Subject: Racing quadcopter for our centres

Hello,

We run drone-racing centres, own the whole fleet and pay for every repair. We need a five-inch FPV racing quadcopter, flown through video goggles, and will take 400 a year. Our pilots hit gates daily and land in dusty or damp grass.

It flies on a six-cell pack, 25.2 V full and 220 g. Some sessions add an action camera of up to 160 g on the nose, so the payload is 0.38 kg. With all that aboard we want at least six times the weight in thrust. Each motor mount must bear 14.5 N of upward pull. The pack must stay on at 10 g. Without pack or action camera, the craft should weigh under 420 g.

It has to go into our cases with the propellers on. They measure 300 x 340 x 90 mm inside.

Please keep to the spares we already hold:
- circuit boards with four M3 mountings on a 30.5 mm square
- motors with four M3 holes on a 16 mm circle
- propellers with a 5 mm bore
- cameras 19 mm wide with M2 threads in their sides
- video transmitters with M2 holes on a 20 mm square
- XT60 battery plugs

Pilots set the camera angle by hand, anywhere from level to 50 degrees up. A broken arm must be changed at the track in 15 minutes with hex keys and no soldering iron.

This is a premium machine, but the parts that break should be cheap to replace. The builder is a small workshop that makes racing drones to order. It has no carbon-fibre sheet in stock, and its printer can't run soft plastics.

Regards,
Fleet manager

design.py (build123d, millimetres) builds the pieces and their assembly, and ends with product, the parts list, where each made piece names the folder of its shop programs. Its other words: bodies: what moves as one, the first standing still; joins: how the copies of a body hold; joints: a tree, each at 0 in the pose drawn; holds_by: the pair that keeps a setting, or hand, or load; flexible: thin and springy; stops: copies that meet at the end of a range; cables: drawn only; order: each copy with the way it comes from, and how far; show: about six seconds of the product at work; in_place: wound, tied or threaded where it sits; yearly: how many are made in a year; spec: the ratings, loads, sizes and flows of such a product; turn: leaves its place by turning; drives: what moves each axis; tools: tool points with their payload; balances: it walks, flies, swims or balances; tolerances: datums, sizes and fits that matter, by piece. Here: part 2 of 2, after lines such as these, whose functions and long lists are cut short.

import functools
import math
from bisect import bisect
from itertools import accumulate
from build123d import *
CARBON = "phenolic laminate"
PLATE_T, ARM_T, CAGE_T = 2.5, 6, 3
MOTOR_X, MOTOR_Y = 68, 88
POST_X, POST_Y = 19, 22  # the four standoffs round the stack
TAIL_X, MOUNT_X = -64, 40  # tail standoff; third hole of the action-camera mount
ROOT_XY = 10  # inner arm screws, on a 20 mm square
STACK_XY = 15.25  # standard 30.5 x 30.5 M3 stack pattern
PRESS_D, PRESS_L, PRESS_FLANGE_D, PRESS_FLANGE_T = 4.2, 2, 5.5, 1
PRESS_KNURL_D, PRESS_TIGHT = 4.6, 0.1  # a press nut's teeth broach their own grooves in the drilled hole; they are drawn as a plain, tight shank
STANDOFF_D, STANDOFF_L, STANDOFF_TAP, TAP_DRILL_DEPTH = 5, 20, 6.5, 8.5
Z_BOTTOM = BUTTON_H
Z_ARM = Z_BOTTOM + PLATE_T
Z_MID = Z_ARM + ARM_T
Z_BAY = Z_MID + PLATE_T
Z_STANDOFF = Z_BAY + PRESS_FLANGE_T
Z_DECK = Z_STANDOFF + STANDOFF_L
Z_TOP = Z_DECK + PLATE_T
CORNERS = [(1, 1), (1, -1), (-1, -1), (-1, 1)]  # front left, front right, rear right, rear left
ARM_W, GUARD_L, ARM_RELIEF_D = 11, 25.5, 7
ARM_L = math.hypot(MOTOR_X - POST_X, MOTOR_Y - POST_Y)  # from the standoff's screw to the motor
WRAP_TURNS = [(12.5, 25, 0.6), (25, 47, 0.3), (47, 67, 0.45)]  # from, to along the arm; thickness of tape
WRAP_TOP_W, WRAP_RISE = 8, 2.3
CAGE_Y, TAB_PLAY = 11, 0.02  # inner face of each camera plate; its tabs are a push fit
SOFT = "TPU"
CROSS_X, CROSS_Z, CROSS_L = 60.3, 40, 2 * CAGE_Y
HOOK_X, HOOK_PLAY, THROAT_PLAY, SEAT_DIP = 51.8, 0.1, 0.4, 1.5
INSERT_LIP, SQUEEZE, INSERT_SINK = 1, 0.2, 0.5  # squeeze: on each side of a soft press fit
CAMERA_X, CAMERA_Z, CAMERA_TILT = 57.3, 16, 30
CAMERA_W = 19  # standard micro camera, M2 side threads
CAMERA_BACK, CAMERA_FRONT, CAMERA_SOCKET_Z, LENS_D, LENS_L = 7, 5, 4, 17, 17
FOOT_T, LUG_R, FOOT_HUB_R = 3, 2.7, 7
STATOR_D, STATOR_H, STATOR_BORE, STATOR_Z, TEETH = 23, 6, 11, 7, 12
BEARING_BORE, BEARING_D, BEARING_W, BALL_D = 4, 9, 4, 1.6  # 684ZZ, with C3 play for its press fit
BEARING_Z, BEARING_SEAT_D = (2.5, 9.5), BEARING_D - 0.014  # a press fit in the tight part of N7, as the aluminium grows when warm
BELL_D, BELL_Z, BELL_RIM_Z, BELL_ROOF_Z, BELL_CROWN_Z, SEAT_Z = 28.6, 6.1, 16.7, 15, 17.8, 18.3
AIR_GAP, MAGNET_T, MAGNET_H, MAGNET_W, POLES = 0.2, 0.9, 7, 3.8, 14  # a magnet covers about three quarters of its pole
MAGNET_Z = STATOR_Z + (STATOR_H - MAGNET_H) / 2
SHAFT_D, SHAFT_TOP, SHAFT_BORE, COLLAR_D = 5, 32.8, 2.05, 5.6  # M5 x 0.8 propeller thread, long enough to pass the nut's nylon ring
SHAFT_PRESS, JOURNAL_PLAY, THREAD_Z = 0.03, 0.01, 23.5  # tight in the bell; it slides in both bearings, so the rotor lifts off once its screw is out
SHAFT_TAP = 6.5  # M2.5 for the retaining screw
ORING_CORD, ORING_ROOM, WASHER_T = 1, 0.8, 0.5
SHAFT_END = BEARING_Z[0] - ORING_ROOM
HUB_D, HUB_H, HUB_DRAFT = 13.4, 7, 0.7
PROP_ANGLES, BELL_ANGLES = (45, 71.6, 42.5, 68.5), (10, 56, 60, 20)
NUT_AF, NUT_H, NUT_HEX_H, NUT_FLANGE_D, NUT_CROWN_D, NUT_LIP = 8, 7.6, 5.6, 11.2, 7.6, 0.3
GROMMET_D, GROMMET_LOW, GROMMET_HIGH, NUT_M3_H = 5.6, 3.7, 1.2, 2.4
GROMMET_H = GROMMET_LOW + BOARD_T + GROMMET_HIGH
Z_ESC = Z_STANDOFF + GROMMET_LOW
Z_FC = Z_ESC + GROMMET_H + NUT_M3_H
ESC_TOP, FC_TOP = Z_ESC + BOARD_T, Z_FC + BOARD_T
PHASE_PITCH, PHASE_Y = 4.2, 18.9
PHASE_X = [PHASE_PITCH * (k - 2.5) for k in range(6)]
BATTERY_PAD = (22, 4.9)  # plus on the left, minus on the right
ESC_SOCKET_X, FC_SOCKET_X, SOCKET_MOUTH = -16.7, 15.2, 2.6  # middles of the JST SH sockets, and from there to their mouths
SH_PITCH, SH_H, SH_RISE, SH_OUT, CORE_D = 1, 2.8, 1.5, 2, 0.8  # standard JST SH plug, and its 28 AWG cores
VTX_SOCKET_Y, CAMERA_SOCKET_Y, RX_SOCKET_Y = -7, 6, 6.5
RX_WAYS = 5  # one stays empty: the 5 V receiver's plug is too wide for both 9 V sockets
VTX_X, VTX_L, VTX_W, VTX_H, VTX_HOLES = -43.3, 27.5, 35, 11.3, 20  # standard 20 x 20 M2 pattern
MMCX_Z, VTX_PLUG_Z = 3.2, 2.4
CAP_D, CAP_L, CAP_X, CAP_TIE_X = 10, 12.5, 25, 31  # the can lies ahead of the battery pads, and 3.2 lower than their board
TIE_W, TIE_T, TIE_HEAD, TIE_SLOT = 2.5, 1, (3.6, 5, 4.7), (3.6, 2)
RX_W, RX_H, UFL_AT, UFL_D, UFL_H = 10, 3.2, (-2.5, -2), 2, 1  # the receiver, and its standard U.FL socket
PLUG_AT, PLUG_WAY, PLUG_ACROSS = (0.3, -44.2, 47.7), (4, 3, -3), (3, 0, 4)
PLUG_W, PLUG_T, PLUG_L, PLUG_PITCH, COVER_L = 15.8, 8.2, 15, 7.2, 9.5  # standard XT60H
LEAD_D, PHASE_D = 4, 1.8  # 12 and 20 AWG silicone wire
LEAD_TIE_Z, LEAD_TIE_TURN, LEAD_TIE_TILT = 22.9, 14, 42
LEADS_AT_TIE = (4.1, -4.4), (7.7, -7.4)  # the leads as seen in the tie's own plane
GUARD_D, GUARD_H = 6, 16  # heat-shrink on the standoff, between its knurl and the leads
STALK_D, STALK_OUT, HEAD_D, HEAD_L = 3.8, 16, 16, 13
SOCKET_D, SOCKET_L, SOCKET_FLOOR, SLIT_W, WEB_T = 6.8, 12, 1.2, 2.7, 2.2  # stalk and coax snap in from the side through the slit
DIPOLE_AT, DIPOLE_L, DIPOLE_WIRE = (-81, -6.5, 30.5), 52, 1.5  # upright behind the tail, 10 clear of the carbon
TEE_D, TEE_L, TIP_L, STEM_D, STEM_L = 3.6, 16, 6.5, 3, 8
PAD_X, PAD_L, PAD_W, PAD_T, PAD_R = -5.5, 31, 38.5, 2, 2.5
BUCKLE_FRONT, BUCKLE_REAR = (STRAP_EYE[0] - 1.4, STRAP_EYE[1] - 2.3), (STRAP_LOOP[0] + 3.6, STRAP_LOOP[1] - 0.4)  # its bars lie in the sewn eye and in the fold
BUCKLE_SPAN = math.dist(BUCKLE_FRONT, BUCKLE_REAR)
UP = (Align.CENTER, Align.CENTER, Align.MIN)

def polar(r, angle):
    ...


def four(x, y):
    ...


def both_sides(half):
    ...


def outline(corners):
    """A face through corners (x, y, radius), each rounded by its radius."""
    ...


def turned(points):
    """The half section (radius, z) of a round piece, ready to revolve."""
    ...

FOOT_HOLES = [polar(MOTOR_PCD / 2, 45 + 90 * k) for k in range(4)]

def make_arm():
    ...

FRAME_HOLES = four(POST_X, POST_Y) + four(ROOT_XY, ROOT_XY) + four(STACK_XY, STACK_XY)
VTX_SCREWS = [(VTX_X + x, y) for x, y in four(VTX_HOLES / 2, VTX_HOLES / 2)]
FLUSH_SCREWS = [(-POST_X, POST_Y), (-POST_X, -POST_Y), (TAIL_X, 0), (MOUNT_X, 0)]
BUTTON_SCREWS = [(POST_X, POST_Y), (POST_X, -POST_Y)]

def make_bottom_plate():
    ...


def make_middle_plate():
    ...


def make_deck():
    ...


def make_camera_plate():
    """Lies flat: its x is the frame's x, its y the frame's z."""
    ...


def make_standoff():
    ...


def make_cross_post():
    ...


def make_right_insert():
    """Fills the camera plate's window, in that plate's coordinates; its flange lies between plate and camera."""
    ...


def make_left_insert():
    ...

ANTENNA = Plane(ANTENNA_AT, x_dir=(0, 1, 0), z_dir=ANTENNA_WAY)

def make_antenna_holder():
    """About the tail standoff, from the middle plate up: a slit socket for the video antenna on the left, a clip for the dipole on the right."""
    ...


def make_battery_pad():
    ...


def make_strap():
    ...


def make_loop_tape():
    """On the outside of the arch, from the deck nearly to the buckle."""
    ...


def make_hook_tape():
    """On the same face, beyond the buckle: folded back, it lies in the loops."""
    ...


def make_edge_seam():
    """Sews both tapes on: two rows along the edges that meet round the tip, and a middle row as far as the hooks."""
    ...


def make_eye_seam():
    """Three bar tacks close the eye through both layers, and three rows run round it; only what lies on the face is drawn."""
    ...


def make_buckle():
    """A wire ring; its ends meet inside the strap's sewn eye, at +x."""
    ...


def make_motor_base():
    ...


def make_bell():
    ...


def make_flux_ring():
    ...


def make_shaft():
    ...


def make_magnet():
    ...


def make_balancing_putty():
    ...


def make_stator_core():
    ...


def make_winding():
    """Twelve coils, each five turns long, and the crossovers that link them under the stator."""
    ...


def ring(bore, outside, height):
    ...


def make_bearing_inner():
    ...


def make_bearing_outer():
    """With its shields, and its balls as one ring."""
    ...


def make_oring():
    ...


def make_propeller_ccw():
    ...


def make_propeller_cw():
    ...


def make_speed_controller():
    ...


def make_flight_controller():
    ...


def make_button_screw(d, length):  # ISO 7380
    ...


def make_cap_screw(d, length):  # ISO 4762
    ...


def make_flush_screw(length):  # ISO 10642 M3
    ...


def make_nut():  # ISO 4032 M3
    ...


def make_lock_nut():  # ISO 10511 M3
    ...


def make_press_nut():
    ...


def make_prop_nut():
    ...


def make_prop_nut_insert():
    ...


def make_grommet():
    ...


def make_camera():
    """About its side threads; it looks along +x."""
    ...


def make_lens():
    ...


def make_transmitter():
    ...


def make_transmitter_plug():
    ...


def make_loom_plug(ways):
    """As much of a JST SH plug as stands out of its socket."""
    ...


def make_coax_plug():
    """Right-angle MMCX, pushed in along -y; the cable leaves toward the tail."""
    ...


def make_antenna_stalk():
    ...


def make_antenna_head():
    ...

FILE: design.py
def make_receiver():
    """A sleeved board, with its antenna socket on top."""
    with BuildPart() as receiver:
        Box(RX_W, RX_W, RX_H, align=UP)
        fillet(receiver.edges().filter_by(Axis.X), 1)
        with Locations((*UFL_AT, RX_H)):
            Cylinder(UFL_D / 2, UFL_H, align=UP)
    return receiver.part


def make_dipole_plug():
    """Right-angle U.FL, pushed down; the cable leaves along +x."""
    with BuildPart() as plug:
        Cylinder(UFL_D / 2 + 0.3, UFL_H + 0.8, align=UP)
        with BuildSketch(Plane.YZ):
            with Locations((0, UFL_H)):
                Circle(0.7)
        extrude(amount=3)
        Cylinder(UFL_D / 2 - 0.01, UFL_H, align=UP, mode=Mode.SUBTRACT)
    return plug.part


def make_dipole():
    """Two wires with capped tips in a moulded tee, whose stem points along +x."""
    r, wire, end = TEE_D / 2, DIPOLE_WIRE / 2, DIPOLE_L / 2
    half = [(r, TEE_L / 2, 0.6), (wire, TEE_L / 2, 0), (wire, end - TIP_L, 0), (r, end - TIP_L, 0.9), (r, end, 1.5), (0, end, 0)]
    with BuildPart() as dipole:
        revolve(turned(both_sides(half)), Axis.Z)
        with BuildSketch(Plane.YZ):
            Circle(STEM_D / 2)
        extrude(amount=STEM_L)
    return dipole.part


def make_capacitor():
    r = CAP_D / 2
    with BuildPart() as can:
        revolve(turned([(0, 0), (r, 0, 0.6), (r, 1.6), (r - 0.4, 2.2), (r, 2.8), (r, CAP_L, 0.8), (r - 1.5, CAP_L), (r - 1.5, CAP_L - 0.2), (0, CAP_L - 0.2)]), Axis.Z)
    return can.part


def tie(loop, head):
    """A cable tie drawn tight round a face, with its head at a place."""
    with BuildPart() as part:
        with BuildSketch():
            offset(loop, TIE_T)
        extrude(amount=TIE_W / 2, both=True)
        with Locations(head):
            Box(*TIE_HEAD, align=(Align.MIN, Align.CENTER, Align.CENTER))
        extrude(loop, 2 * TIE_W, both=True, mode=Mode.SUBTRACT)
    return part.part


def make_capacitor_tie():
    """About the capacitor's axis, y up: down through the bottom plate and across under it."""
    r, low = CAP_D / 2, -CAP_D / 2 - PLATE_T
    with BuildSketch() as loop:
        Circle(r)
        Polygon((-r, 0), (-r, low), (r, low), (r, 0), align=None)
    return tie(loop.sketch, Location((r + 0.2, -1)))


def make_lead_tie():
    """Lies aslant round the front right standoff, and draws both battery leads against its guard."""
    reach = (GUARD_D / math.cos(math.radians(LEAD_TIE_TILT)) + TIE_W * math.tan(math.radians(LEAD_TIE_TILT)) - GUARD_D) / 2
    with BuildSketch() as loop:
        add(outline([(*p, 0) for p in ((reach, 0), (-reach, 0), *LEADS_AT_TIE)]))
        offset(amount=GUARD_D / 2)
    return tie(loop.sketch, Location((-reach - GUARD_D / 2, 0), 180))


def plug_section(width, thick, blend=2.5):
    cut = 0.3 * thick
    return outline(both_sides([(width / 2, thick / 2 - cut, blend), (width / 2 - cut, thick / 2, blend), (-width / 2, thick / 2, 0.6)]))


def plug_dip():
    """The wave in the seam between the plug and its cover."""
    return Plane.XZ * outline([(-3.5, PLUG_L, 0), (0, PLUG_L - 1.1, 3), (3.5, PLUG_L, 0)])


def make_plug():
    """Its mouth lies at z = 0; the bevelled, negative end is +x."""
    with BuildPart() as plug:
        extrude(plug_section(PLUG_W, PLUG_T), PLUG_L)
        extrude(Plane.XY.offset(PLUG_L) * plug_section(PLUG_W + 1, PLUG_T + 1), -1.4)
        extrude(plug_section(PLUG_W - 1.5, PLUG_T - 1.5, 0.5), 8, mode=Mode.SUBTRACT)
        with GridLocations(PLUG_PITCH, 0, 2, 1):
            Cylinder(1.75, PLUG_L, align=UP, mode=Mode.SUBTRACT)
        with Locations(*[(-1, side * PLUG_T / 2, PLUG_L - 3.6) for side in (1, -1)]):
            Box(PLUG_W - 4.5, 0.5, 2.8, mode=Mode.SUBTRACT)  # sunk panels
        with Locations(*[(0, side * (PLUG_T - 1.5) / 2, 0.5) for side in (1, -1)]):
            Box(1.2, 0.9, 8, align=UP)  # guide ribs
        extrude(plug_dip(), PLUG_T, both=True, mode=Mode.SUBTRACT)
    return plug.part


def make_plug_pin():
    with BuildPart() as pin:
        revolve(turned([(0.7, 1), (1.75, 1, 0.8), (1.75, PLUG_L + 3), (0, PLUG_L + 3), (0, 5), (0.7, 5)]), Axis.Z)
        with PolarLocations(0, 2, 45, 180):
            Box(4, 0.4, 6, align=UP, mode=Mode.SUBTRACT)
    return pin.part


def make_plug_cover():
    with BuildPart() as cover:
        extrude(Plane.XY.offset(PLUG_L) * plug_section(PLUG_W - 0.6, PLUG_T - 0.4), COVER_L)
        chamfer(cover.edges().group_by(Axis.Z)[-1], 0.5)
        extrude(plug_dip(), (PLUG_T - 0.4) / 2, both=True)
        with Locations(*[(-0.5, side * (PLUG_T - 0.4) / 2, PLUG_L + z) for side in (1, -1) for z in (3, 5, 7)]):
            Box(PLUG_W - 6, 0.7, 0.8, mode=Mode.SUBTRACT)  # grip
        with GridLocations(PLUG_PITCH, 0, 2, 1):
            Cylinder(LEAD_D / 2 + 0.2, PLUG_L + COVER_L, align=UP, mode=Mode.SUBTRACT)
    return cover.part


def make_arm_wrap():
    """Three turns of tape round the arm and its three leads; z = 0 is the arm's top."""
    room = outline([(ARM_W / 2, -ARM_T, 0), (ARM_W / 2, 0, 0), (WRAP_TOP_W / 2, WRAP_RISE, 1), (-WRAP_TOP_W / 2, WRAP_RISE, 1), (-ARM_W / 2, 0, 0), (-ARM_W / 2, -ARM_T, 0)])
    with BuildPart() as wrap:
        for start, end, thick in WRAP_TURNS:
            with BuildSketch(Plane.YZ.offset(start)):
                offset(room, thick)
                add(room, mode=Mode.SUBTRACT)
            extrude(amount=end - start)
    return wrap.part


# ================================================================ places
def arm_place(corner):
    """x along the arm from the standoff's screw, z up from the arm's top."""
    sx, sy = corner
    return Location((sx * POST_X, sy * POST_Y, Z_MID), (0, 0, math.degrees(math.atan2(sy * (MOTOR_Y - POST_Y), sx * (MOTOR_X - POST_X)))))


ARMS = [arm_place(corner) for corner in CORNERS]
MOTORS = [arm * Pos(ARM_L, 0) for arm in ARMS]
BELLS = [Location((x, y, Z_MID), (0, 0, angle)) for (x, y), angle in zip(four(MOTOR_X, MOTOR_Y), BELL_ANGLES)]
PROPS = [Location((x, y, Z_MID + SEAT_Z), (0, 0, angle)) for (x, y), angle in zip(four(MOTOR_X, MOTOR_Y), PROP_ANGLES)]
CAMERA = Location((CAMERA_X, 0, CAMERA_Z), (0, -CAMERA_TILT, 0))
PLUG = Plane(PLUG_AT, x_dir=PLUG_ACROSS, z_dir=PLUG_WAY).location
LEAD_TIE = Pos(POST_X, -POST_Y, LEAD_TIE_Z) * Rot(0, 0, LEAD_TIE_TURN) * Rot(0, -LEAD_TIE_TILT, 0)
FLIP, UPRIGHT, ABOUT = Rot(180, 0, 0), Rot(90, 0, 0), Rot(0, 0, 180)
# Plugs: x runs outward from the socket's mouth
ESC_PLUG = Pos(ESC_SOCKET_X - SOCKET_MOUTH, 0, ESC_TOP + SH_RISE) * ABOUT
FC_PLUG = Pos(-FC_SOCKET_X - SOCKET_MOUTH, 0, Z_FC - SH_RISE) * ABOUT
FC_VTX_PLUG, FC_RX_PLUG = (Pos(-FC_SOCKET_X - SOCKET_MOUTH, y, FC_TOP + SH_RISE) * ABOUT for y in (VTX_SOCKET_Y, RX_SOCKET_Y))
FC_CAMERA_PLUG = Pos(FC_SOCKET_X + SOCKET_MOUTH, CAMERA_SOCKET_Y, FC_TOP + SH_RISE)
CAMERA_PLUG = CAMERA * Pos(SH_OUT - CAMERA_BACK, 0, CAMERA_SOCKET_Z) * ABOUT
VTX_PLUG = Pos(VTX_X, -VTX_W / 2, Z_BAY + VTX_PLUG_Z) * Rot(0, 0, -90)
RECEIVER = Pos(VTX_X - (VTX_L - RX_W) / 2, (VTX_W - RX_W) / 2, Z_BAY + VTX_H)  # on a corner of the transmitter's lid, clear of its fan
UFL_PLUG = RECEIVER * Pos(*UFL_AT, RX_H) * Rot(0, 0, -90)

if __name__ == "__main__":
    arm, camera_plate, standoff, wrap = make_arm(), make_camera_plate(), make_standoff(), make_arm_wrap()
    base, bell, flux_ring, shaft, magnet, putty = make_motor_base(), make_bell(), make_flux_ring(), make_shaft(), make_magnet(), make_balancing_putty()
    core, winding, inner, outer, oring, washer = make_stator_core(), make_winding(), make_bearing_inner(), make_bearing_outer(), make_oring(), ring(2.7, 6, WASHER_T)
    ccw, cw, prop_nut, nut_insert = make_propeller_ccw(), make_propeller_cw(), make_prop_nut(), make_prop_nut_insert()
    press_nut, grommet, nut, pin, flush = make_press_nut(), make_grommet(), make_nut(), make_plug_pin(), make_flush_screw(8)
    m3x8, m3x12, m3x16, m3x30 = (make_button_screw(3, length) for length in (8, 12, 16, 30))
    motor_screw, m2x6, m2x8, shaft_screw = make_cap_screw(3, ARM_T + FOOT_T), make_cap_screw(2, 6), make_cap_screw(2, 8), make_button_screw(2.5, 5)
    plug8, plug3 = (make_loom_plug(ways) for ways in (8, 3))
    buckle_at = (Vector(BUCKLE_FRONT) + Vector(BUCKLE_REAR)) / 2
    buckle_tilt = math.degrees(math.asin((BUCKLE_REAR[1] - BUCKLE_FRONT[1]) / BUCKLE_SPAN))
    assembly = Compound(children=[
        Pos(0, 0, Z_BOTTOM) * make_bottom_plate(),  # Bottom plate-1
        *[place * (Pos(0, 0, -ARM_T) if sx == sy else FLIP) * arm for place, (sx, sy) in zip(ARMS, CORNERS)],  # Arm
        Pos(0, 0, Z_MID) * make_middle_plate(),  # Middle plate-1
        Pos(0, 0, Z_DECK) * make_deck(),  # Deck-1
        *[Pos(x, y, Z_BAY) * press_nut for x, y in [*FRAME_HOLES, (TAIL_X, 0)]],  # Press nut
        *[Pos(x, y, Z_STANDOFF) * standoff for x, y in [*four(POST_X, POST_Y), (TAIL_X, 0)]],  # Standoff
        *[Pos(x, y, Z_BOTTOM) * FLIP * m3x16 for x, y in four(POST_X, POST_Y)],  # Arm screw
        *[Pos(x, y, Z_BOTTOM) * FLIP * m3x12 for x, y in four(ROOT_XY, ROOT_XY)],  # Root screw
        *[Pos(x, y, Z_BOTTOM) * FLIP * m3x30 for x, y in four(STACK_XY, STACK_XY)],  # Stack screw
        Pos(TAIL_X, 0, Z_MID) * FLIP * m3x8,  # Button screw-1
        *[Pos(x, y, Z_TOP) * m3x8 for x, y in BUTTON_SCREWS],  # Button screw
        *[Pos(CROSS_X, -side * (CAGE_Y + CAGE_T), CROSS_Z) * Rot(side * 90, 0, 0) * m3x8 for side in (1, -1)],  # Button screw
        *[Pos(x, y, Z_TOP) * flush for x, y in FLUSH_SCREWS],  # Flush screw
        Pos(MOUNT_X, 0, Z_DECK) * FLIP * make_lock_nut(),  # Mount nut-1
        *[Pos(0, y, 0) * UPRIGHT * camera_plate for y in (-CAGE_Y, CAGE_Y + CAGE_T)],  # Camera plate
        Pos(0, -CAGE_Y, 0) * UPRIGHT * make_right_insert(),  # Right insert-1
        Pos(0, CAGE_Y, 0) * UPRIGHT * make_left_insert(),  # Left insert-1
        Pos(CROSS_X, CAGE_Y, CROSS_Z) * UPRIGHT * make_cross_post(),  # Cross post-1
        CAMERA * make_camera(),  # Camera-1
        CAMERA * make_lens(),  # Lens-1
        *[CAMERA * Pos(0, -side * (CAGE_Y + CAGE_T - INSERT_SINK), 0) * Rot(side * 90, 0, 0) * m2x8 for side in (1, -1)],  # Camera screw
        *[place * base for place in MOTORS],  # Motor base
        *[place * Pos(x, y, -ARM_T) * FLIP * motor_screw for place in MOTORS for x, y in FOOT_HOLES],  # Motor screw
        *[place * Pos(0, 0, STATOR_Z) * core for place in MOTORS],  # Stator core
        *[place * Pos(0, 0, STATOR_Z) * winding for place in MOTORS],  # Winding
        *[place * Pos(0, 0, z) * outer for place in MOTORS for z in BEARING_Z],  # Bearing outer
        *[place * Pos(0, 0, z) * inner for place in MOTORS for z in BEARING_Z],  # Bearing inner
        *[place * bell for place in BELLS],  # Bell
        *[place * Pos(0, 0, BELL_Z) * flux_ring for place in BELLS],  # Flux ring
        *[place * Pos(0, 0, MAGNET_Z) * Rot(0, 0, 360 / POLES * k) * magnet for place in BELLS for k in range(POLES)],  # Magnet
        *[place * Pos(0, 0, MAGNET_Z) * Rot(0, 0, 180 / POLES) * putty for place in BELLS],  # Balancing putty
        *[place * shaft for place in BELLS],  # Shaft
        *[place * Pos(0, 0, SHAFT_END + ORING_ROOM / 2) * oring for place in BELLS],  # O-ring
        *[place * Pos(0, 0, SHAFT_END - WASHER_T) * washer for place in BELLS],  # Shaft washer
        *[place * Pos(0, 0, SHAFT_END - WASHER_T) * FLIP * shaft_screw for place in BELLS],  # Shaft screw
        *[place * ccw for place in PROPS[0::2]],  # Propeller CCW
        *[place * cw for place in PROPS[1::2]],  # Propeller CW
        *[place * Pos(0, 0, HUB_H) * prop_nut for place in PROPS],  # Propeller nut
        *[place * Pos(0, 0, HUB_H + NUT_HEX_H) * nut_insert for place in PROPS],  # Nut insert
        *[place * wrap for place in ARMS],  # Arm wrap
        Pos(0, 0, Z_ESC) * make_speed_controller(),  # Speed controller-1
        Pos(0, 0, Z_FC) * make_flight_controller(),  # Flight controller-1
        *[Pos(x, y, z - GROMMET_LOW) * grommet for z in (Z_ESC, Z_FC) for x, y in four(STACK_XY, STACK_XY)],  # Grommet
        *[Pos(x, y, z - GROMMET_LOW + GROMMET_H) * nut for z in (Z_ESC, Z_FC) for x, y in four(STACK_XY, STACK_XY)],  # Stack nut
        Pos(CAP_X, 0, Z_ARM + CAP_D / 2) * Rot(0, 90, 0) * make_capacitor(),  # Capacitor-1
        Plane((CAP_TIE_X, 0, Z_ARM + CAP_D / 2), x_dir=(0, 1, 0), z_dir=(1, 0, 0)).location * make_capacitor_tie(),  # Capacitor tie-1
        PLUG * make_plug(),  # Battery plug-1
        *[PLUG * Pos(side * PLUG_PITCH / 2, 0) * pin for side in (1, -1)],  # Plug pin
        PLUG * make_plug_cover(),  # Plug cover-1
        Pos(POST_X, -POST_Y, Z_DECK - GUARD_H) * ring(STANDOFF_D, GUARD_D, GUARD_H),  # Lead guard-1
        LEAD_TIE * make_lead_tie(),  # Lead tie-1
        Pos(VTX_X, 0, Z_BAY) * make_transmitter(),  # Video transmitter-1
        *[Pos(x, y, Z_MID) * FLIP * m2x6 for x, y in VTX_SCREWS],  # Transmitter screw
        Pos(VTX_X, -VTX_W / 2, Z_BAY + VTX_PLUG_Z) * make_transmitter_plug(),  # Transmitter plug-1
        *[place * plug8 for place in (ESC_PLUG, FC_PLUG)],  # Harness plug
        FC_VTX_PLUG * make_loom_plug(4),  # Loom plug-1
        FC_RX_PLUG * make_loom_plug(RX_WAYS),  # Receiver plug-1
        *[place * plug3 for place in (FC_CAMERA_PLUG, CAMERA_PLUG)],  # Camera plug
        Pos(VTX_X, VTX_W / 2, Z_BAY + MMCX_Z) * make_coax_plug(),  # Coax plug-1
        Pos(TAIL_X, 0, Z_BAY) * make_antenna_holder(),  # Antenna holder-1
        ANTENNA.location * make_antenna_stalk(),  # Antenna stalk-1
        ANTENNA.location * Pos(0, 0, STALK_OUT) * make_antenna_head(),  # Antenna head-1
        RECEIVER * make_receiver(),  # Receiver-1
        UFL_PLUG * make_dipole_plug(),  # Dipole plug-1
        Pos(DIPOLE_AT) * make_dipole(),  # Dipole-1
        Pos(PAD_X, 0, Z_TOP) * make_battery_pad(),  # Battery pad-1
        Pos(0, 0, 0) * make_strap(),  # Strap-1
        Pos(0, 0, 0) * make_loop_tape(),  # Loop tape-1
        Pos(0, 0, 0) * make_hook_tape(),  # Hook tape-1
        Pos(0, 0, 0) * make_edge_seam(),  # Edge seam-1
        Pos(0, 0, 0) * make_eye_seam(),  # Eye seam-1
        Pos(buckle_at.X, 0, buckle_at.Y) * Rot(0, buckle_tilt, 0) * make_buckle(),  # Buckle-1
    ])


# ================================================================ product
def copies(name, first, count=1):
    return [f"{name}-{k}" for k in range(first, first + count)]


def thread(d, pitch, start, end, male=False):
    return {"male": male, "d": d, "pitch": pitch, "from": list(start), "to": list(end)}


def tapped_ends(length):
    return [thread(3, 0.5, (0, 0, 0), (0, 0, STANDOFF_TAP)), thread(3, 0.5, (0, 0, length), (0, 0, length - STANDOFF_TAP))]


def at(place, *point):
    return tuple((place * Pos(*point)).position)


COLOURS = {"black": "#18181a", "red": "#d42020", "yellow": "#e8c820", "white": "#e8e8e8", "green": "#20a040", "blue": "#2858d0"}


def cable(d, colour, points):
    """A wire in smooth arcs through points on the frame; a point that is (body, point) lies on that body."""
    bodies = [p[0] if isinstance(p[0], str) else "frame" for p in points]
    spots = [Vector(p[1] if isinstance(p[0], str) else p) for p in points]
    legs = [b - a for a, b in zip(spots, spots[1:])]
    ways = [(a / a.dot(a) + b / b.dot(b)).normalized() for a, b in zip(legs, legs[1:])]
    first, last = (leg * (2 * leg.dot(way) / leg.dot(leg)) - way for leg, way in ((legs[0], ways[0]), (legs[-1], ways[-1])))
    through = [[body, [round(v, 2) for v in p], [round(v, 3) for v in way]] for body, p, way in zip(bodies, spots, [first, *ways, last])]
    return {"d": d, "finish": f"{COLOURS[colour]} plastic", "through": through}


# Motor leads, front left: from the arm round the standoff and the stack nut to the pads
PHASE_WAYS = [
    [(23.9, 31.3, 12.3), (22.9, 28, 14.8), (23.8, 22.8, 17.9), (24.1, 15.7, 19.3), (19.3, 10.1, 21), (13.9, 10.2, 21.8), (10.3, 13.9, 21.3)],
    [(25.8, 30.1, 12.1), (25.2, 26.7, 14.6), (25.8, 22.4, 18.5), (24.8, 14.8, 21.5), (18.6, 7.8, 21.9), (10.2, 9.2, 21.2), (7.1, 14, 21.2)],
    [(27.5, 28.8, 12), (27.1, 25.3, 14.3), (27.6, 20.9, 17.8), (26.3, 13.9, 22.5), (18.2, 8.1, 24.1), (8, 7.5, 21.8), (3.3, 13.1, 21.3)]]
# Battery leads, plus and minus: one point before the tie, the others after it; both stay 1.5 clear of every carbon edge
LEAD_WAYS = [[(20.8, -28.6, 27.9), (27.8, -14.5, 24.9), (28.1, -11.5, 25.2), (27.3, -3.8, 24.1)], [(24.4, -29.8, 31.7), (30.3, -17.1, 21.9), (26.6, -8, 21)]]
CAP_WAY = [(CAP_X, 2.5, Z_ARM + CAP_D / 2), (22.9, 3, 10.2), (22, 4.2, 13.3), (*BATTERY_PAD, Z_ESC)]  # in silicone sleeves
COAX_WAY = [(-53.5, 21, 15.8), (-57.5, 19.3, 15.7), (-59, 15.5, 15.5), (-59, 11, 15.5), (-60, 7.5, 16.8)]

# Looms: x, y, z of the middle, and the direction in plan in which the cores lie side by side
HARNESS_WAY = [(x, 0, z, 270) for x, z in ((-25.3, 19.6), (-27.9, 21.1), (-27.9, 24.1), (-25.3, 25.6))]
VTX_WAY = [(-23.5, -8.5, 28.5, 315), (-25.5, -13, 26, 350), (-26.5, -18, 23, 340), (-30, -24, 19.5, 310), (-37, -26.5, 16.5, 270), (-42, -24.5, 15.2, 215)]
CAMERA_WAY = [(24, 6.5, 28.3, 90), (30, 6.5, 25.5, 90), (36.5, 4.5, 24.5, 90), (39.5, 2, 20, 90), (41, 0.5, 15.5, 90), (44.5, 0, 14, 90)]
RX_WAY = [(-25, 8.3, 28.6, 255), (-31, 11, 26.9, 250), (-39, 12.5, 25.7, 265), (*at(RECEIVER, RX_W / 2, 0, RX_H / 2), 270)]
DIPOLE_WAY = [(-55.2, 1.5, 28.4), (-58.3, -4.2, 29.2), (-64, -6.5, 30.2)]


def phase_lead(k, n):
    """From the winding of motor k along the arm to the nth pad from the corner."""
    sx, sy = CORNERS[k]
    side, lay = sx * sy * (1 - n) * (PHASE_D + 0.3), PHASE_D / 2 + 0.1
    on_arm_top = [at(ARMS[k], x, side, z) for x, z in ((ARM_L - 9, 4.6), (ARM_L - 11.6, 1.9), (ARM_L - 15, lay), (ARM_L - 15.5, lay), (15.5, lay), (15, lay))]
    return cable(PHASE_D, "black", on_arm_top + [(sx * x, sy * y, z) for x, y, z in (*PHASE_WAYS[n], (PHASE_X[5 - n], PHASE_Y, ESC_TOP + lay))])


def battery_lead(n):
    """From the plug through the tie to the board; 0 is plus, 1 minus."""
    side, (before, *after) = 2 * n - 1, LEAD_WAYS[n]
    in_cover = [at(PLUG, side * PLUG_PITCH / 2, 0, PLUG_L + z) for z in (3, 6, 7)]
    return cable(LEAD_D, ("red", "black")[n], [*in_cover, before, at(LEAD_TIE, *LEADS_AT_TIE[n]), *after, (BATTERY_PAD[0], -side * BATTERY_PAD[1], ESC_TOP + LEAD_D / 2)])


def loom(colours, start, way, end=None, hand=1, body="frame"):
    """Cores side by side from one plug to another; hand is -1 if they reach the second plug's ways in the opposite order."""
    def core(shift):
        ends = lambda plug, hand: [at(plug, depth, hand * shift, 0) for depth in (SH_OUT / 2, SH_OUT + 0.5)]
        between = [tuple(Vector(x, y, z) + Vector(*polar(shift, angle))) for x, y, z, angle in way]
        return [*ends(start, 1), *between, *((body, p) for p in (ends(end, hand)[::-1] if end else []))]
    return [cable(CORE_D, colour, core(SH_PITCH * (k - (len(colours) - 1) / 2))) for k, colour in enumerate(colours)]


ROTORS = ["front left rotor", "front right rotor", "rear right rotor", "rear left rotor"]
SPIN = [1, -1, 1, -1]  # seen from above; the propellers turn outward at the nose
PROPELLERS = ["Propeller CCW-1", "Propeller CW-1", "Propeller CCW-2", "Propeller CW-2"]
ABOVE, BELOW, LEFT, RIGHT, FORE, AFT = [0, 0, 1], [0, 0, -1], [0, 1, 0], [0, -1, 0], [1, 0, 0], [-1, 0, 0]
CARBON_LOOK, BLACK_ANODISED = "#232326 plastic", "black anodised"
STATOR = "wound stator 2306, 12 slots, 1950 KV, 25.2 V 45 A"
CAMERA_UNIT = "micro FPV camera 19 mm, analog 1500 TVL, 9 V 1 W"
VTX_UNIT = "video transmitter 5.8 GHz with fan, 9 V 5 W"
ANTENNA_UNIT = "circular polarised antenna 5.8 GHz on a coax stalk, MMCX"
PLUG_UNIT = "XT60H male battery plug, 60 A"
NUT_UNIT = "flanged nylon-insert lock nut M5, aluminium"
TAPE_UNIT = "sew-on hook-and-loop tape, 20 mm, 0.08 N/mm2 in shear"  # 1080 mm2 engaged hold 85 N, against 22 N of a pack at 10 g


def put(names, way, travel=40):
    return {"put": names if isinstance(names, list) else [names], "from": way, "travel": travel}


def rotor_parts(k):
    n = k + 1
    own = [f"{name}-{n}" for name in ("Bell", "Flux ring", "Balancing putty", "Shaft", "O-ring", "Shaft washer", "Shaft screw", "Propeller nut", "Nut insert")]
    return [*own, PROPELLERS[k], *copies("Magnet", POLES * k + 1, POLES), *copies("Bearing inner", 2 * k + 1, 2)]


def motor_joins(k):
    n = k + 1
    return [[f"Stator core-{n}", f"Motor base-{n}", "glue"], [f"Flux ring-{n}", f"Bell-{n}", "glue"], [f"Shaft-{n}", f"Bell-{n}", "press"], [f"Balancing putty-{n}", f"Flux ring-{n}", "glue"],
            [f"Shaft screw-{n}", f"Shaft-{n}", "glue"], *([screw, f"Motor base-{n}", "glue"] for screw in copies("Motor screw", 4 * k + 1, 4)),  # thread lock
            *([magnet, f"Flux ring-{n}", "glue"] for magnet in copies("Magnet", POLES * k + 1, POLES)),
            *([race, f"Motor base-{n}", "press"] for race in copies("Bearing outer", 2 * k + 1, 2))]


def motor_steps(k):
    n, bearing = k + 1, lambda i: [f"Bearing outer-{2 * k + i}", f"Bearing inner-{2 * k + i}"]
    return [{"group": f"rotor {n}", "steps": [{"put": [f"Bell-{n}"]}, put(f"Flux ring-{n}", BELOW), put(copies("Magnet", POLES * k + 1, POLES), BELOW), put(f"Shaft-{n}", BELOW),
                                              put(f"Balancing putty-{n}", BELOW)]},  # on the balancing machine, once the magnets' glue has cured
            {"group": f"motor {n}", "steps": [{"put": [f"Motor base-{n}"]}, put(bearing(1), BELOW), put(bearing(2), ABOVE), put([f"Stator core-{n}", f"Winding-{n}"], ABOVE),
                                              put(f"@rotor {n}", ABOVE), put(f"O-ring-{n}", BELOW), put(f"Shaft washer-{n}", BELOW), put(f"Shaft screw-{n}", BELOW)]},
            put(f"@motor {n}", ABOVE), put(copies("Motor screw", 4 * k + 1, 4), BELOW)]


def spin(turns, seconds):
    return {"move": {name: way * 360 * turns for name, way in zip(ROTORS, SPIN)}, "seconds": seconds, "steady": True}


product = {
    "name": "5-inch FPV quadcopter",
    "yearly": 400,
    "pieces": {
        "Bottom plate": {"folder": "bottom_plate", "material": CARBON, "finish": CARBON_LOOK},
        "Middle plate": {"folder": "middle_plate", "material": CARBON, "finish": CARBON_LOOK},
        "Deck": {"folder": "deck", "material": CARBON, "finish": CARBON_LOOK},
        "Arm": {"folder": "arm", "material": CARBON, "finish": CARBON_LOOK},
        "Camera plate": {"folder": "camera_plate", "material": CARBON, "finish": CARBON_LOOK},
        "Standoff": {"folder": "standoff", "material": "aluminium 6061-T6", "finish": BLACK_ANODISED, "threads": tapped_ends(STANDOFF_L)},
        "Cross post": {"folder": "cross_post", "material": "aluminium 6061-T6", "finish": BLACK_ANODISED, "threads": tapped_ends(CROSS_L)},
        "Right insert": {"folder": "right_insert", "material": SOFT, "finish": "black rubber"},
        "Left insert": {"folder": "left_insert", "material": SOFT, "finish": "black rubber"},
        "Antenna holder": {"folder": "antenna_holder", "material": SOFT, "finish": "black rubber"},
        "Battery pad": {"folder": "battery_pad", "material": "rubber", "finish": "black rubber"},
        "Strap": {"folder": "strap", "material": "fabric", "finish": "black fabric"},
        "Buckle": {"folder": "buckle", "material": "stainless spring steel 301", "finish": "stainless steel"},
        "Motor base": {"folder": "motor_base", "material": "aluminium 7075-T6", "finish": "#c9a45a anodised", "threads": [thread(3, 0.5, (x, y, 0), (x, y, FOOT_T)) for x, y in FOOT_HOLES]},
        "Bell": {"folder": "bell", "material": "aluminium 7075-T6", "finish": "#a64cc4 anodised"},
        "Flux ring": {"folder": "flux_ring", "material": "mild steel S235", "finish": "zinc steel"},
        "Shaft": {"folder": "shaft", "material": "stainless steel 420", "finish": "stainless steel",
                  "threads": [thread(5, 0.8, (0, 0, SHAFT_TOP), (0, 0, THREAD_Z), True), thread(2.5, 0.45, (0, 0, SHAFT_END), (0, 0, SHAFT_END + SHAFT_TAP))]},
        "Propeller CCW": {"folder": "propeller_ccw", "material": "PC", "finish": "#c8143c plastic"},
        "Propeller CW": {"folder": "propeller_cw", "material": "PC", "finish": "#c8143c plastic"},
        "Speed controller": {"folder": "speed_controller", "material": "FR4", "finish": "black plastic"},
        "Flight controller": {"folder": "flight_controller", "material": "FR4", "finish": "black plastic"},
        "Stator core": {"bought": STATOR, "material": "electrical steel", "finish": "dark grey paint", "grams": 7.6},
        "Winding": {"bought": STATOR, "material": "copper", "finish": "copper", "grams": 6},
        "Magnet": {"bought": f"arc magnet N52SH, {MAGNET_W} x {MAGNET_H} x {MAGNET_T}", "material": "neodymium", "finish": "nickel", "grams": 0.18},
        "Balancing putty": {"bought": "two-part epoxy balancing putty", "material": "epoxy", "finish": "#2858d0 plastic", "grams": 0.002},
        "Bearing outer": {"bought": "BEARING 684"},
        "Bearing inner": {"bought": "BEARING 684"},
        "O-ring": {"bought": "ORING 4x1"},
        "Shaft washer": {"bought": "ISO7089 M2.5", "finish": "brass"},
        "Shaft screw": {"bought": "ISO7380 M2.5x5", "finish": "blackened steel"},
        "Propeller nut": {"bought": NUT_UNIT, "material": "aluminium", "finish": "#c01830 anodised", "grams": 0.8, "threads": [thread(5, 0.8, (0, 0, 0), (0, 0, NUT_HEX_H))]},
        "Nut insert": {"bought": NUT_UNIT, "material": "PA6", "finish": "white plastic", "grams": 0.02},
        "Press nut": {"bought": f"knurled broaching press nut M3, knurl {PRESS_KNURL_D} for a {PRESS_D} hole, flange 5.5 x 1", "material": "steel", "finish": "zinc steel", "grams": 0.23,
                      "threads": [thread(3, 0.5, (0, 0, -PRESS_L), (0, 0, PRESS_FLANGE_T))]},
        "Arm screw": {"bought": "ISO7380 M3x16", "finish": "blackened steel"},
        "Root screw": {"bought": "ISO7380 M3x12", "finish": "blackened steel"},
        "Stack screw": {"bought": "ISO7380 M3x30", "finish": "blackened steel"},
        "Motor screw": {"bought": "hexagon socket screw M3, 9 long, class 12.9", "material": "steel", "finish": "blackened steel", "grams": 0.8,
                        "threads": [thread(3, 0.5, (0, 0, -ARM_T - FOOT_T), (0, 0, 0), True)]},  # as sold for 6 mm arms: it ends flush with the foot
        "Button screw": {"bought": "ISO7380 M3x8", "finish": "blackened steel"},
        "Flush screw": {"bought": "ISO10642 M3x8", "finish": "blackened steel"},
        "Camera screw": {"bought": "ISO4762 M2x8", "finish": "blackened steel"},
        "Transmitter screw": {"bought": "ISO4762 M2x6", "finish": "blackened steel"},
        "Mount nut": {"bought": "ISO10511 M3"},
        "Stack nut": {"bought": "nylon hexagon nut M3", "material": "PA6", "finish": "black plastic", "grams": 0.05, "threads": [thread(3, 0.5, (0, 0, 0), (0, 0, NUT_M3_H))]},
        "Grommet": {"bought": "silicone grommet M3 for a 4 mm hole, 6.5 high", "material": "silicone", "finish": "dark grey rubber", "grams": 0.11},
        "Camera": {"bought": CAMERA_UNIT, "material": "ABS", "finish": "black plastic", "grams": 8.5,
                   "threads": [thread(2, 0.4, (0, side * CAMERA_W / 2, 0), (0, side * (CAMERA_W / 2 - 4.5), 0)) for side in (1, -1)]},
        "Lens": {"bought": CAMERA_UNIT, "material": "glass", "finish": "#20283a plastic", "grams": 0.5},
        "Video transmitter": {"bought": VTX_UNIT, "material": "aluminium", "finish": BLACK_ANODISED, "grams": 18,
                              "threads": [thread(2, 0.4, (x, y, 0), (x, y, 4.5)) for x, y in four(VTX_HOLES / 2, VTX_HOLES / 2)]},
        "Transmitter plug": {"bought": "JST GH plug, 4 ways", "material": "PA6", "finish": "white plastic", "grams": 0.1},
        **{name: {"bought": f"JST SH plug, {ways} ways", "material": "PA6", "finish": "white plastic", "grams": 0.012 * ways} for name, ways in (("Harness plug", 8), ("Loom plug", 4), ("Receiver plug", RX_WAYS), ("Camera plug", 3))},
        "Coax plug": {"bought": "right-angle MMCX plug", "material": "brass", "finish": "gold", "grams": 0.6},
        "Antenna stalk": {"bought": ANTENNA_UNIT, "material": "PVC", "finish": "black plastic", "grams": 1.2},
        "Antenna head": {"bought": ANTENNA_UNIT, "material": "PC", "finish": "#c0303c plastic", "grams": 2.8},
        "Receiver": {"bought": "ExpressLRS receiver 2.4 GHz with U.FL socket, 5 V 0.3 W", "material": "FR4", "finish": "black plastic", "grams": 0.5},
        "Dipole": {"bought": "T dipole antenna 2.4 GHz on 40 mm of coax", "material": "PVC", "finish": "black plastic", "grams": 0.8},
        "Dipole plug": {"bought": "right-angle U.FL plug", "material": "brass", "finish": "gold", "grams": 0.05},
        "Capacitor": {"bought": "low-ESR polymer capacitor 470 uF 35 V, 10 x 12.5", "material": "aluminium", "finish": "black plastic", "grams": 1.7},
        "Capacitor tie": {"bought": "cable tie 2.5 x 100, nylon, 80 N", "material": "pa66", "finish": "black plastic", "grams": 0.2, "flexible": True},
        "Lead tie": {"bought": "cable tie 2.5 x 100, nylon, 80 N", "material": "pa66", "finish": "black plastic", "grams": 0.2, "flexible": True},
        "Lead guard": {"bought": "heat-shrink tube 6.4, cut 16 long", "material": "polyolefin", "finish": "black plastic", "grams": 0.1},
        "Battery plug": {"bought": PLUG_UNIT, "material": "PA6", "finish": "#f6be34 plastic", "grams": 1.3},
        "Plug pin": {"bought": PLUG_UNIT, "material": "brass", "finish": "gold", "grams": 1.2},
        "Plug cover": {"bought": PLUG_UNIT, "material": "PA6", "finish": "#303034 plastic", "grams": 0.8},
        **{name: {"bought": TAPE_UNIT, "material": "fabric", "finish": "black fabric", "grams": 0.4} for name in ("Loop tape", "Hook tape")},
        **{name: {"bought": f"bonded aramid sewing thread, Tex 70, {stitch}", "material": "fabric", "finish": "#c8a858 fabric", "grams": 0.05} for name, stitch in (("Edge seam", "lock-stitched"), ("Eye seam", "bar-tacked"))},
        "Arm wrap": {"bought": "cloth harness tape 19 mm, wound", "material": "fabric", "finish": "#1c1c20 plastic", "grams": 0.7},
    },
    "tolerances": {"Motor base": {"features": [{"at": [0, 0, z + BEARING_W / 2], "d": BEARING_SEAT_D, "size": "JS6"} for z in BEARING_Z]}},
    "bodies": {"frame": [], **{name: rotor_parts(k) for k, name in enumerate(ROTORS)}, "camera": ["Camera-1", "Lens-1", "Camera plug-2", *copies("Camera screw", 1, 2)]},
    "joins": [
        *([nut, "Middle plate-1", "press"] for nut in copies("Press nut", 1, len(FRAME_HOLES) + 1)),
        *(join for k in range(4) for join in motor_joins(k)),
        *([f"Arm wrap-{n}", f"Arm-{n}", "glue"] for n in range(1, 5)),
        ["Right insert-1", "Camera plate-1", "press"], ["Left insert-1", "Camera plate-2", "press"],
        ["Antenna holder-1", "Standoff-5", "press"], ["Antenna stalk-1", "Antenna holder-1", "snap"], ["Dipole-1", "Antenna holder-1", "snap"],
        ["Transmitter plug-1", "Video transmitter-1", "press"], ["Coax plug-1", "Video transmitter-1", "press"], ["Dipole plug-1", "Receiver-1", "press"],  # the first latches, the others snap on
        *([f"{name}-{n + 1}", f"Press nut-{first + n}", "glue"] for name, first in (("Arm screw", 1), ("Root screw", 5), ("Stack screw", 9)) for n in range(4)),  # medium thread lock, which a key undoes
        *([screw, "Video transmitter-1", "glue"] for screw in copies("Transmitter screw", 1, 4)),  # thread lock
        ["Capacitor tie-1", "Capacitor-1", "tie"], ["Capacitor tie-1", "Bottom plate-1", "tie"], ["Lead tie-1", "Lead guard-1", "tie"],
        ["Lead guard-1", "Standoff-2", "press"],  # shrunk on
        ["Receiver-1", "Video transmitter-1", "glue"], ["Battery pad-1", "Deck-1", "glue"],  # both by double-sided tape
        *([part, "Strap-1", "sew"] for part in ("Loop tape-1", "Hook tape-1", "Edge seam-1", "Eye seam-1")),
    ],
    "joints": [
        *({"name": name, "type": "hinge", "on": "frame", "moves": name, "at": [x, y, Z_MID], "axis": [0, 0, 1]} for name, (x, y) in zip(ROTORS, four(MOTOR_X, MOTOR_Y))),
        {"name": "camera tilt", "type": "hinge", "on": "frame", "moves": "camera", "at": [CAMERA_X, 0, CAMERA_Z], "axis": [0, -1, 0], "range": [-40, 26], "holds_by": ["Right insert-1", "Camera-1"]},
    ],
    "stops": [{"joint": "camera tilt", "at": -40, "between": ["Camera-1", "Bottom plate-1"]}, {"joint": "camera tilt", "at": 26, "between": ["Camera-1", "Deck-1"]}],
    # 1950 KV gives 4.9 mN m an ampere: 25 A rated, 42 A peak; 30,000 rpm under load
    "drives": [{"joint": name, "by": [f"Stator core-{k + 1}", f"Flux ring-{k + 1}"], "rated": 0.12, "peak": 0.2, "speed": 180000} for k, name in enumerate(ROTORS)],
    "tools": [{"on": "Battery pad-1", "at": [PAD_X, 0, Z_TOP + PAD_T], "payload_kg": 0.38}],
    "balances": True,
    # Rails
    #   battery, 25.2 V, 60 A lasting, 170 A in bursts: 6S pack -> XT60H -> 12 AWG pair -> speed controller, with the capacitor across its pads
    #   motors, 3 x 42 A peak each: four bridges of the speed controller -> three 20 AWG leads along each arm
    #   9 V 1 A, from the flight controller: video transmitter (four cores) and camera (three cores)
    #   5 V 1 A, from the flight controller: receiver (four cores) and the 3.3 V regulator of processor, gyro, overlay chip and log memory
    #   10 V 0.3 A and 3.3 V 0.1 A, from two converters on the speed controller: its gate drivers and processors
    #   coax: transmitter to the video antenna, receiver to the dipole
    #   eight-core harness between the boards: battery, ground, current, telemetry and four throttle signals
    #   no fuse, as on any racing craft: the firmware limits the current and warns of a low pack
    #   no brake, encoder or stop button: the radio disarms, a lost signal stops the motors, and pulling the plug isolates
    "cables": [
        *(phase_lead(k, n) for k in range(4) for n in range(3)),
        battery_lead(0), battery_lead(1),
        *(cable(1.1, colour, [(x, side * y, z) for x, y, z in CAP_WAY]) for side, colour in ((1, "red"), (-1, "black"))),
        *loom(["red", "black", "yellow", "green", "white", "white", "white", "white"], ESC_PLUG, HARNESS_WAY, FC_PLUG),
        *loom(["red", "black", "yellow", "white"], FC_VTX_PLUG, VTX_WAY, VTX_PLUG, -1),
        *loom(["red", "black", "yellow"], FC_CAMERA_PLUG, CAMERA_WAY, CAMERA_PLUG, -1, "camera"),
        *loom(["red", "black", "blue", "white"], FC_RX_PLUG * Pos(0, -SH_PITCH / 2), RX_WAY),
        cable(1.1, "black", [*(at(UFL_PLUG, x, 0, UFL_H) for x in (3, 4)), *DIPOLE_WAY, *(at(Pos(DIPOLE_AT), STEM_L + x, 0, 0) for x in (1, 0))]),
        cable(1.2, "black", [*((VTX_X - x, VTX_W / 2 + 3.5, Z_BAY + MMCX_Z) for x in (4, 5)), *COAX_WAY, *(at(ANTENNA.location, 0, 0, -SOCKET_L - z) for z in (1, 0))]),
    ],
    "order": [
        {"put": ["Bottom plate-1"]},
        *(put(arm, ABOVE) for arm in copies("Arm", 1, 4)),
        {"group": "middle plate", "steps": [{"put": ["Middle plate-1"]}, put(copies("Press nut", 1, len(FRAME_HOLES) + 1), ABOVE)]},
        put("@middle plate", ABOVE),
        put([*copies("Root screw", 1, 4), *copies("Arm screw", 1, 4), *copies("Stack screw", 1, 4), "Button screw-1"], BELOW),
        *(step for k in range(4) for step in motor_steps(k)),
        put("Capacitor-1", ABOVE), {"put": ["Capacitor tie-1"], "in_place": "tied"},
        {"group": "speed controller", "steps": [{"put": ["Speed controller-1"]}, put(copies("Grommet", 1, 4), BELOW)]},
        put("@speed controller", ABOVE), put(copies("Stack nut", 1, 4), ABOVE),
        {"group": "flight controller", "steps": [{"put": ["Flight controller-1"]}, put(copies("Grommet", 5, 4), BELOW)]},
        put("@flight controller", ABOVE), put(copies("Stack nut", 5, 4), ABOVE),
        put(copies("Standoff", 1, 5), ABOVE), put("Lead guard-1", ABOVE),
        {"put": copies("Arm wrap", 1, 4), "in_place": "wound"},
        put([*copies("Harness plug", 1, 2), "Loom plug-1", "Receiver plug-1"], AFT, 10), put("Camera plug-1", FORE, 10),
        {"group": "antenna", "steps": [{"put": ["Antenna holder-1"]}, put(["Antenna stalk-1", "Antenna head-1"], LEFT), put("Dipole-1", RIGHT)]},
        put("@antenna", ABOVE),
        put("Video transmitter-1", ABOVE), put(copies("Transmitter screw", 1, 4), BELOW), put("Transmitter plug-1", RIGHT), put("Coax plug-1", LEFT),
        put("Receiver-1", ABOVE), put("Dipole plug-1", ABOVE),
        {"group": "left cheek", "steps": [{"put": ["Camera plate-2"]}, put("Left insert-1", RIGHT)]},
        {"group": "cage", "steps": [{"put": ["Camera plate-1"]}, put("Right insert-1", LEFT), put("Cross post-1", LEFT), put("Button screw-4", RIGHT), put(["Camera-1", "Lens-1"], LEFT),
                                    put("Camera plug-2", [round(v, 4) for v in Vector(*polar(-1, CAMERA_TILT)).rotate(Axis.X, 90)], 10),
                                    put("Camera screw-1", RIGHT), put("@left cheek", LEFT), put(["Button screw-5", "Camera screw-2"], LEFT)]},
        put("@cage", ABOVE, 50),
        {"group": "deck", "steps": [{"put": ["Deck-1"]}, put("Flush screw-4", ABOVE), put("Mount nut-1", BELOW), put("Battery pad-1", ABOVE)]},
        {"put": ["@deck"], "turn": {"at": [HOOK_X + 0.5, 0, Z_TOP], "axis": [0, 1, 0], "angle": 24}, "path": [[-6, 0, 2.7], [-20, 0, 50]]},
        put([*copies("Button screw", 2, 2), *copies("Flush screw", 1, 3)], ABOVE),
        {"group": "strap", "steps": [{"put": ["Strap-1"]}, put("Loop tape-1", LEFT), put("Hook tape-1", LEFT), {"put": ["Edge seam-1", "Eye seam-1"], "in_place": "threaded"}]},
        put("Buckle-1", ABOVE), {"put": ["@strap"], "in_place": "threaded"},
        # The battery plug's leads are soldered on before the upper board goes in, and only laid and tied now
        put(["Battery plug-1", *copies("Plug pin", 1, 2), "Plug cover-1"], [-v for v in PLUG_WAY]), {"put": ["Lead tie-1"], "in_place": "tied"},
        put(PROPELLERS, ABOVE),
        *(put([f"Propeller nut-{n}", f"Nut insert-{n}"], ABOVE) for n in range(1, 5)),
    ],
    "show": [{"move": {"camera tilt": -25}, "seconds": 0.7}, {"move": {"camera tilt": 15}, "seconds": 0.9}, spin(1, 1.2), spin(4, 1.4), spin(10, 1.6), {"move": {"camera tilt": 0}, "seconds": 0.4}],
    "spec": {"grams": 370,
             "volts": 25.2,
             "mates": [["Speed controller-1", "holes 30.5"], ["Flight controller-1", "holes 30.5"]],
             "loads": [*({"on": f"Motor base-{n}", "newtons": 14.5, "way": [0, 0, 1]} for n in range(1, 5))]},
}
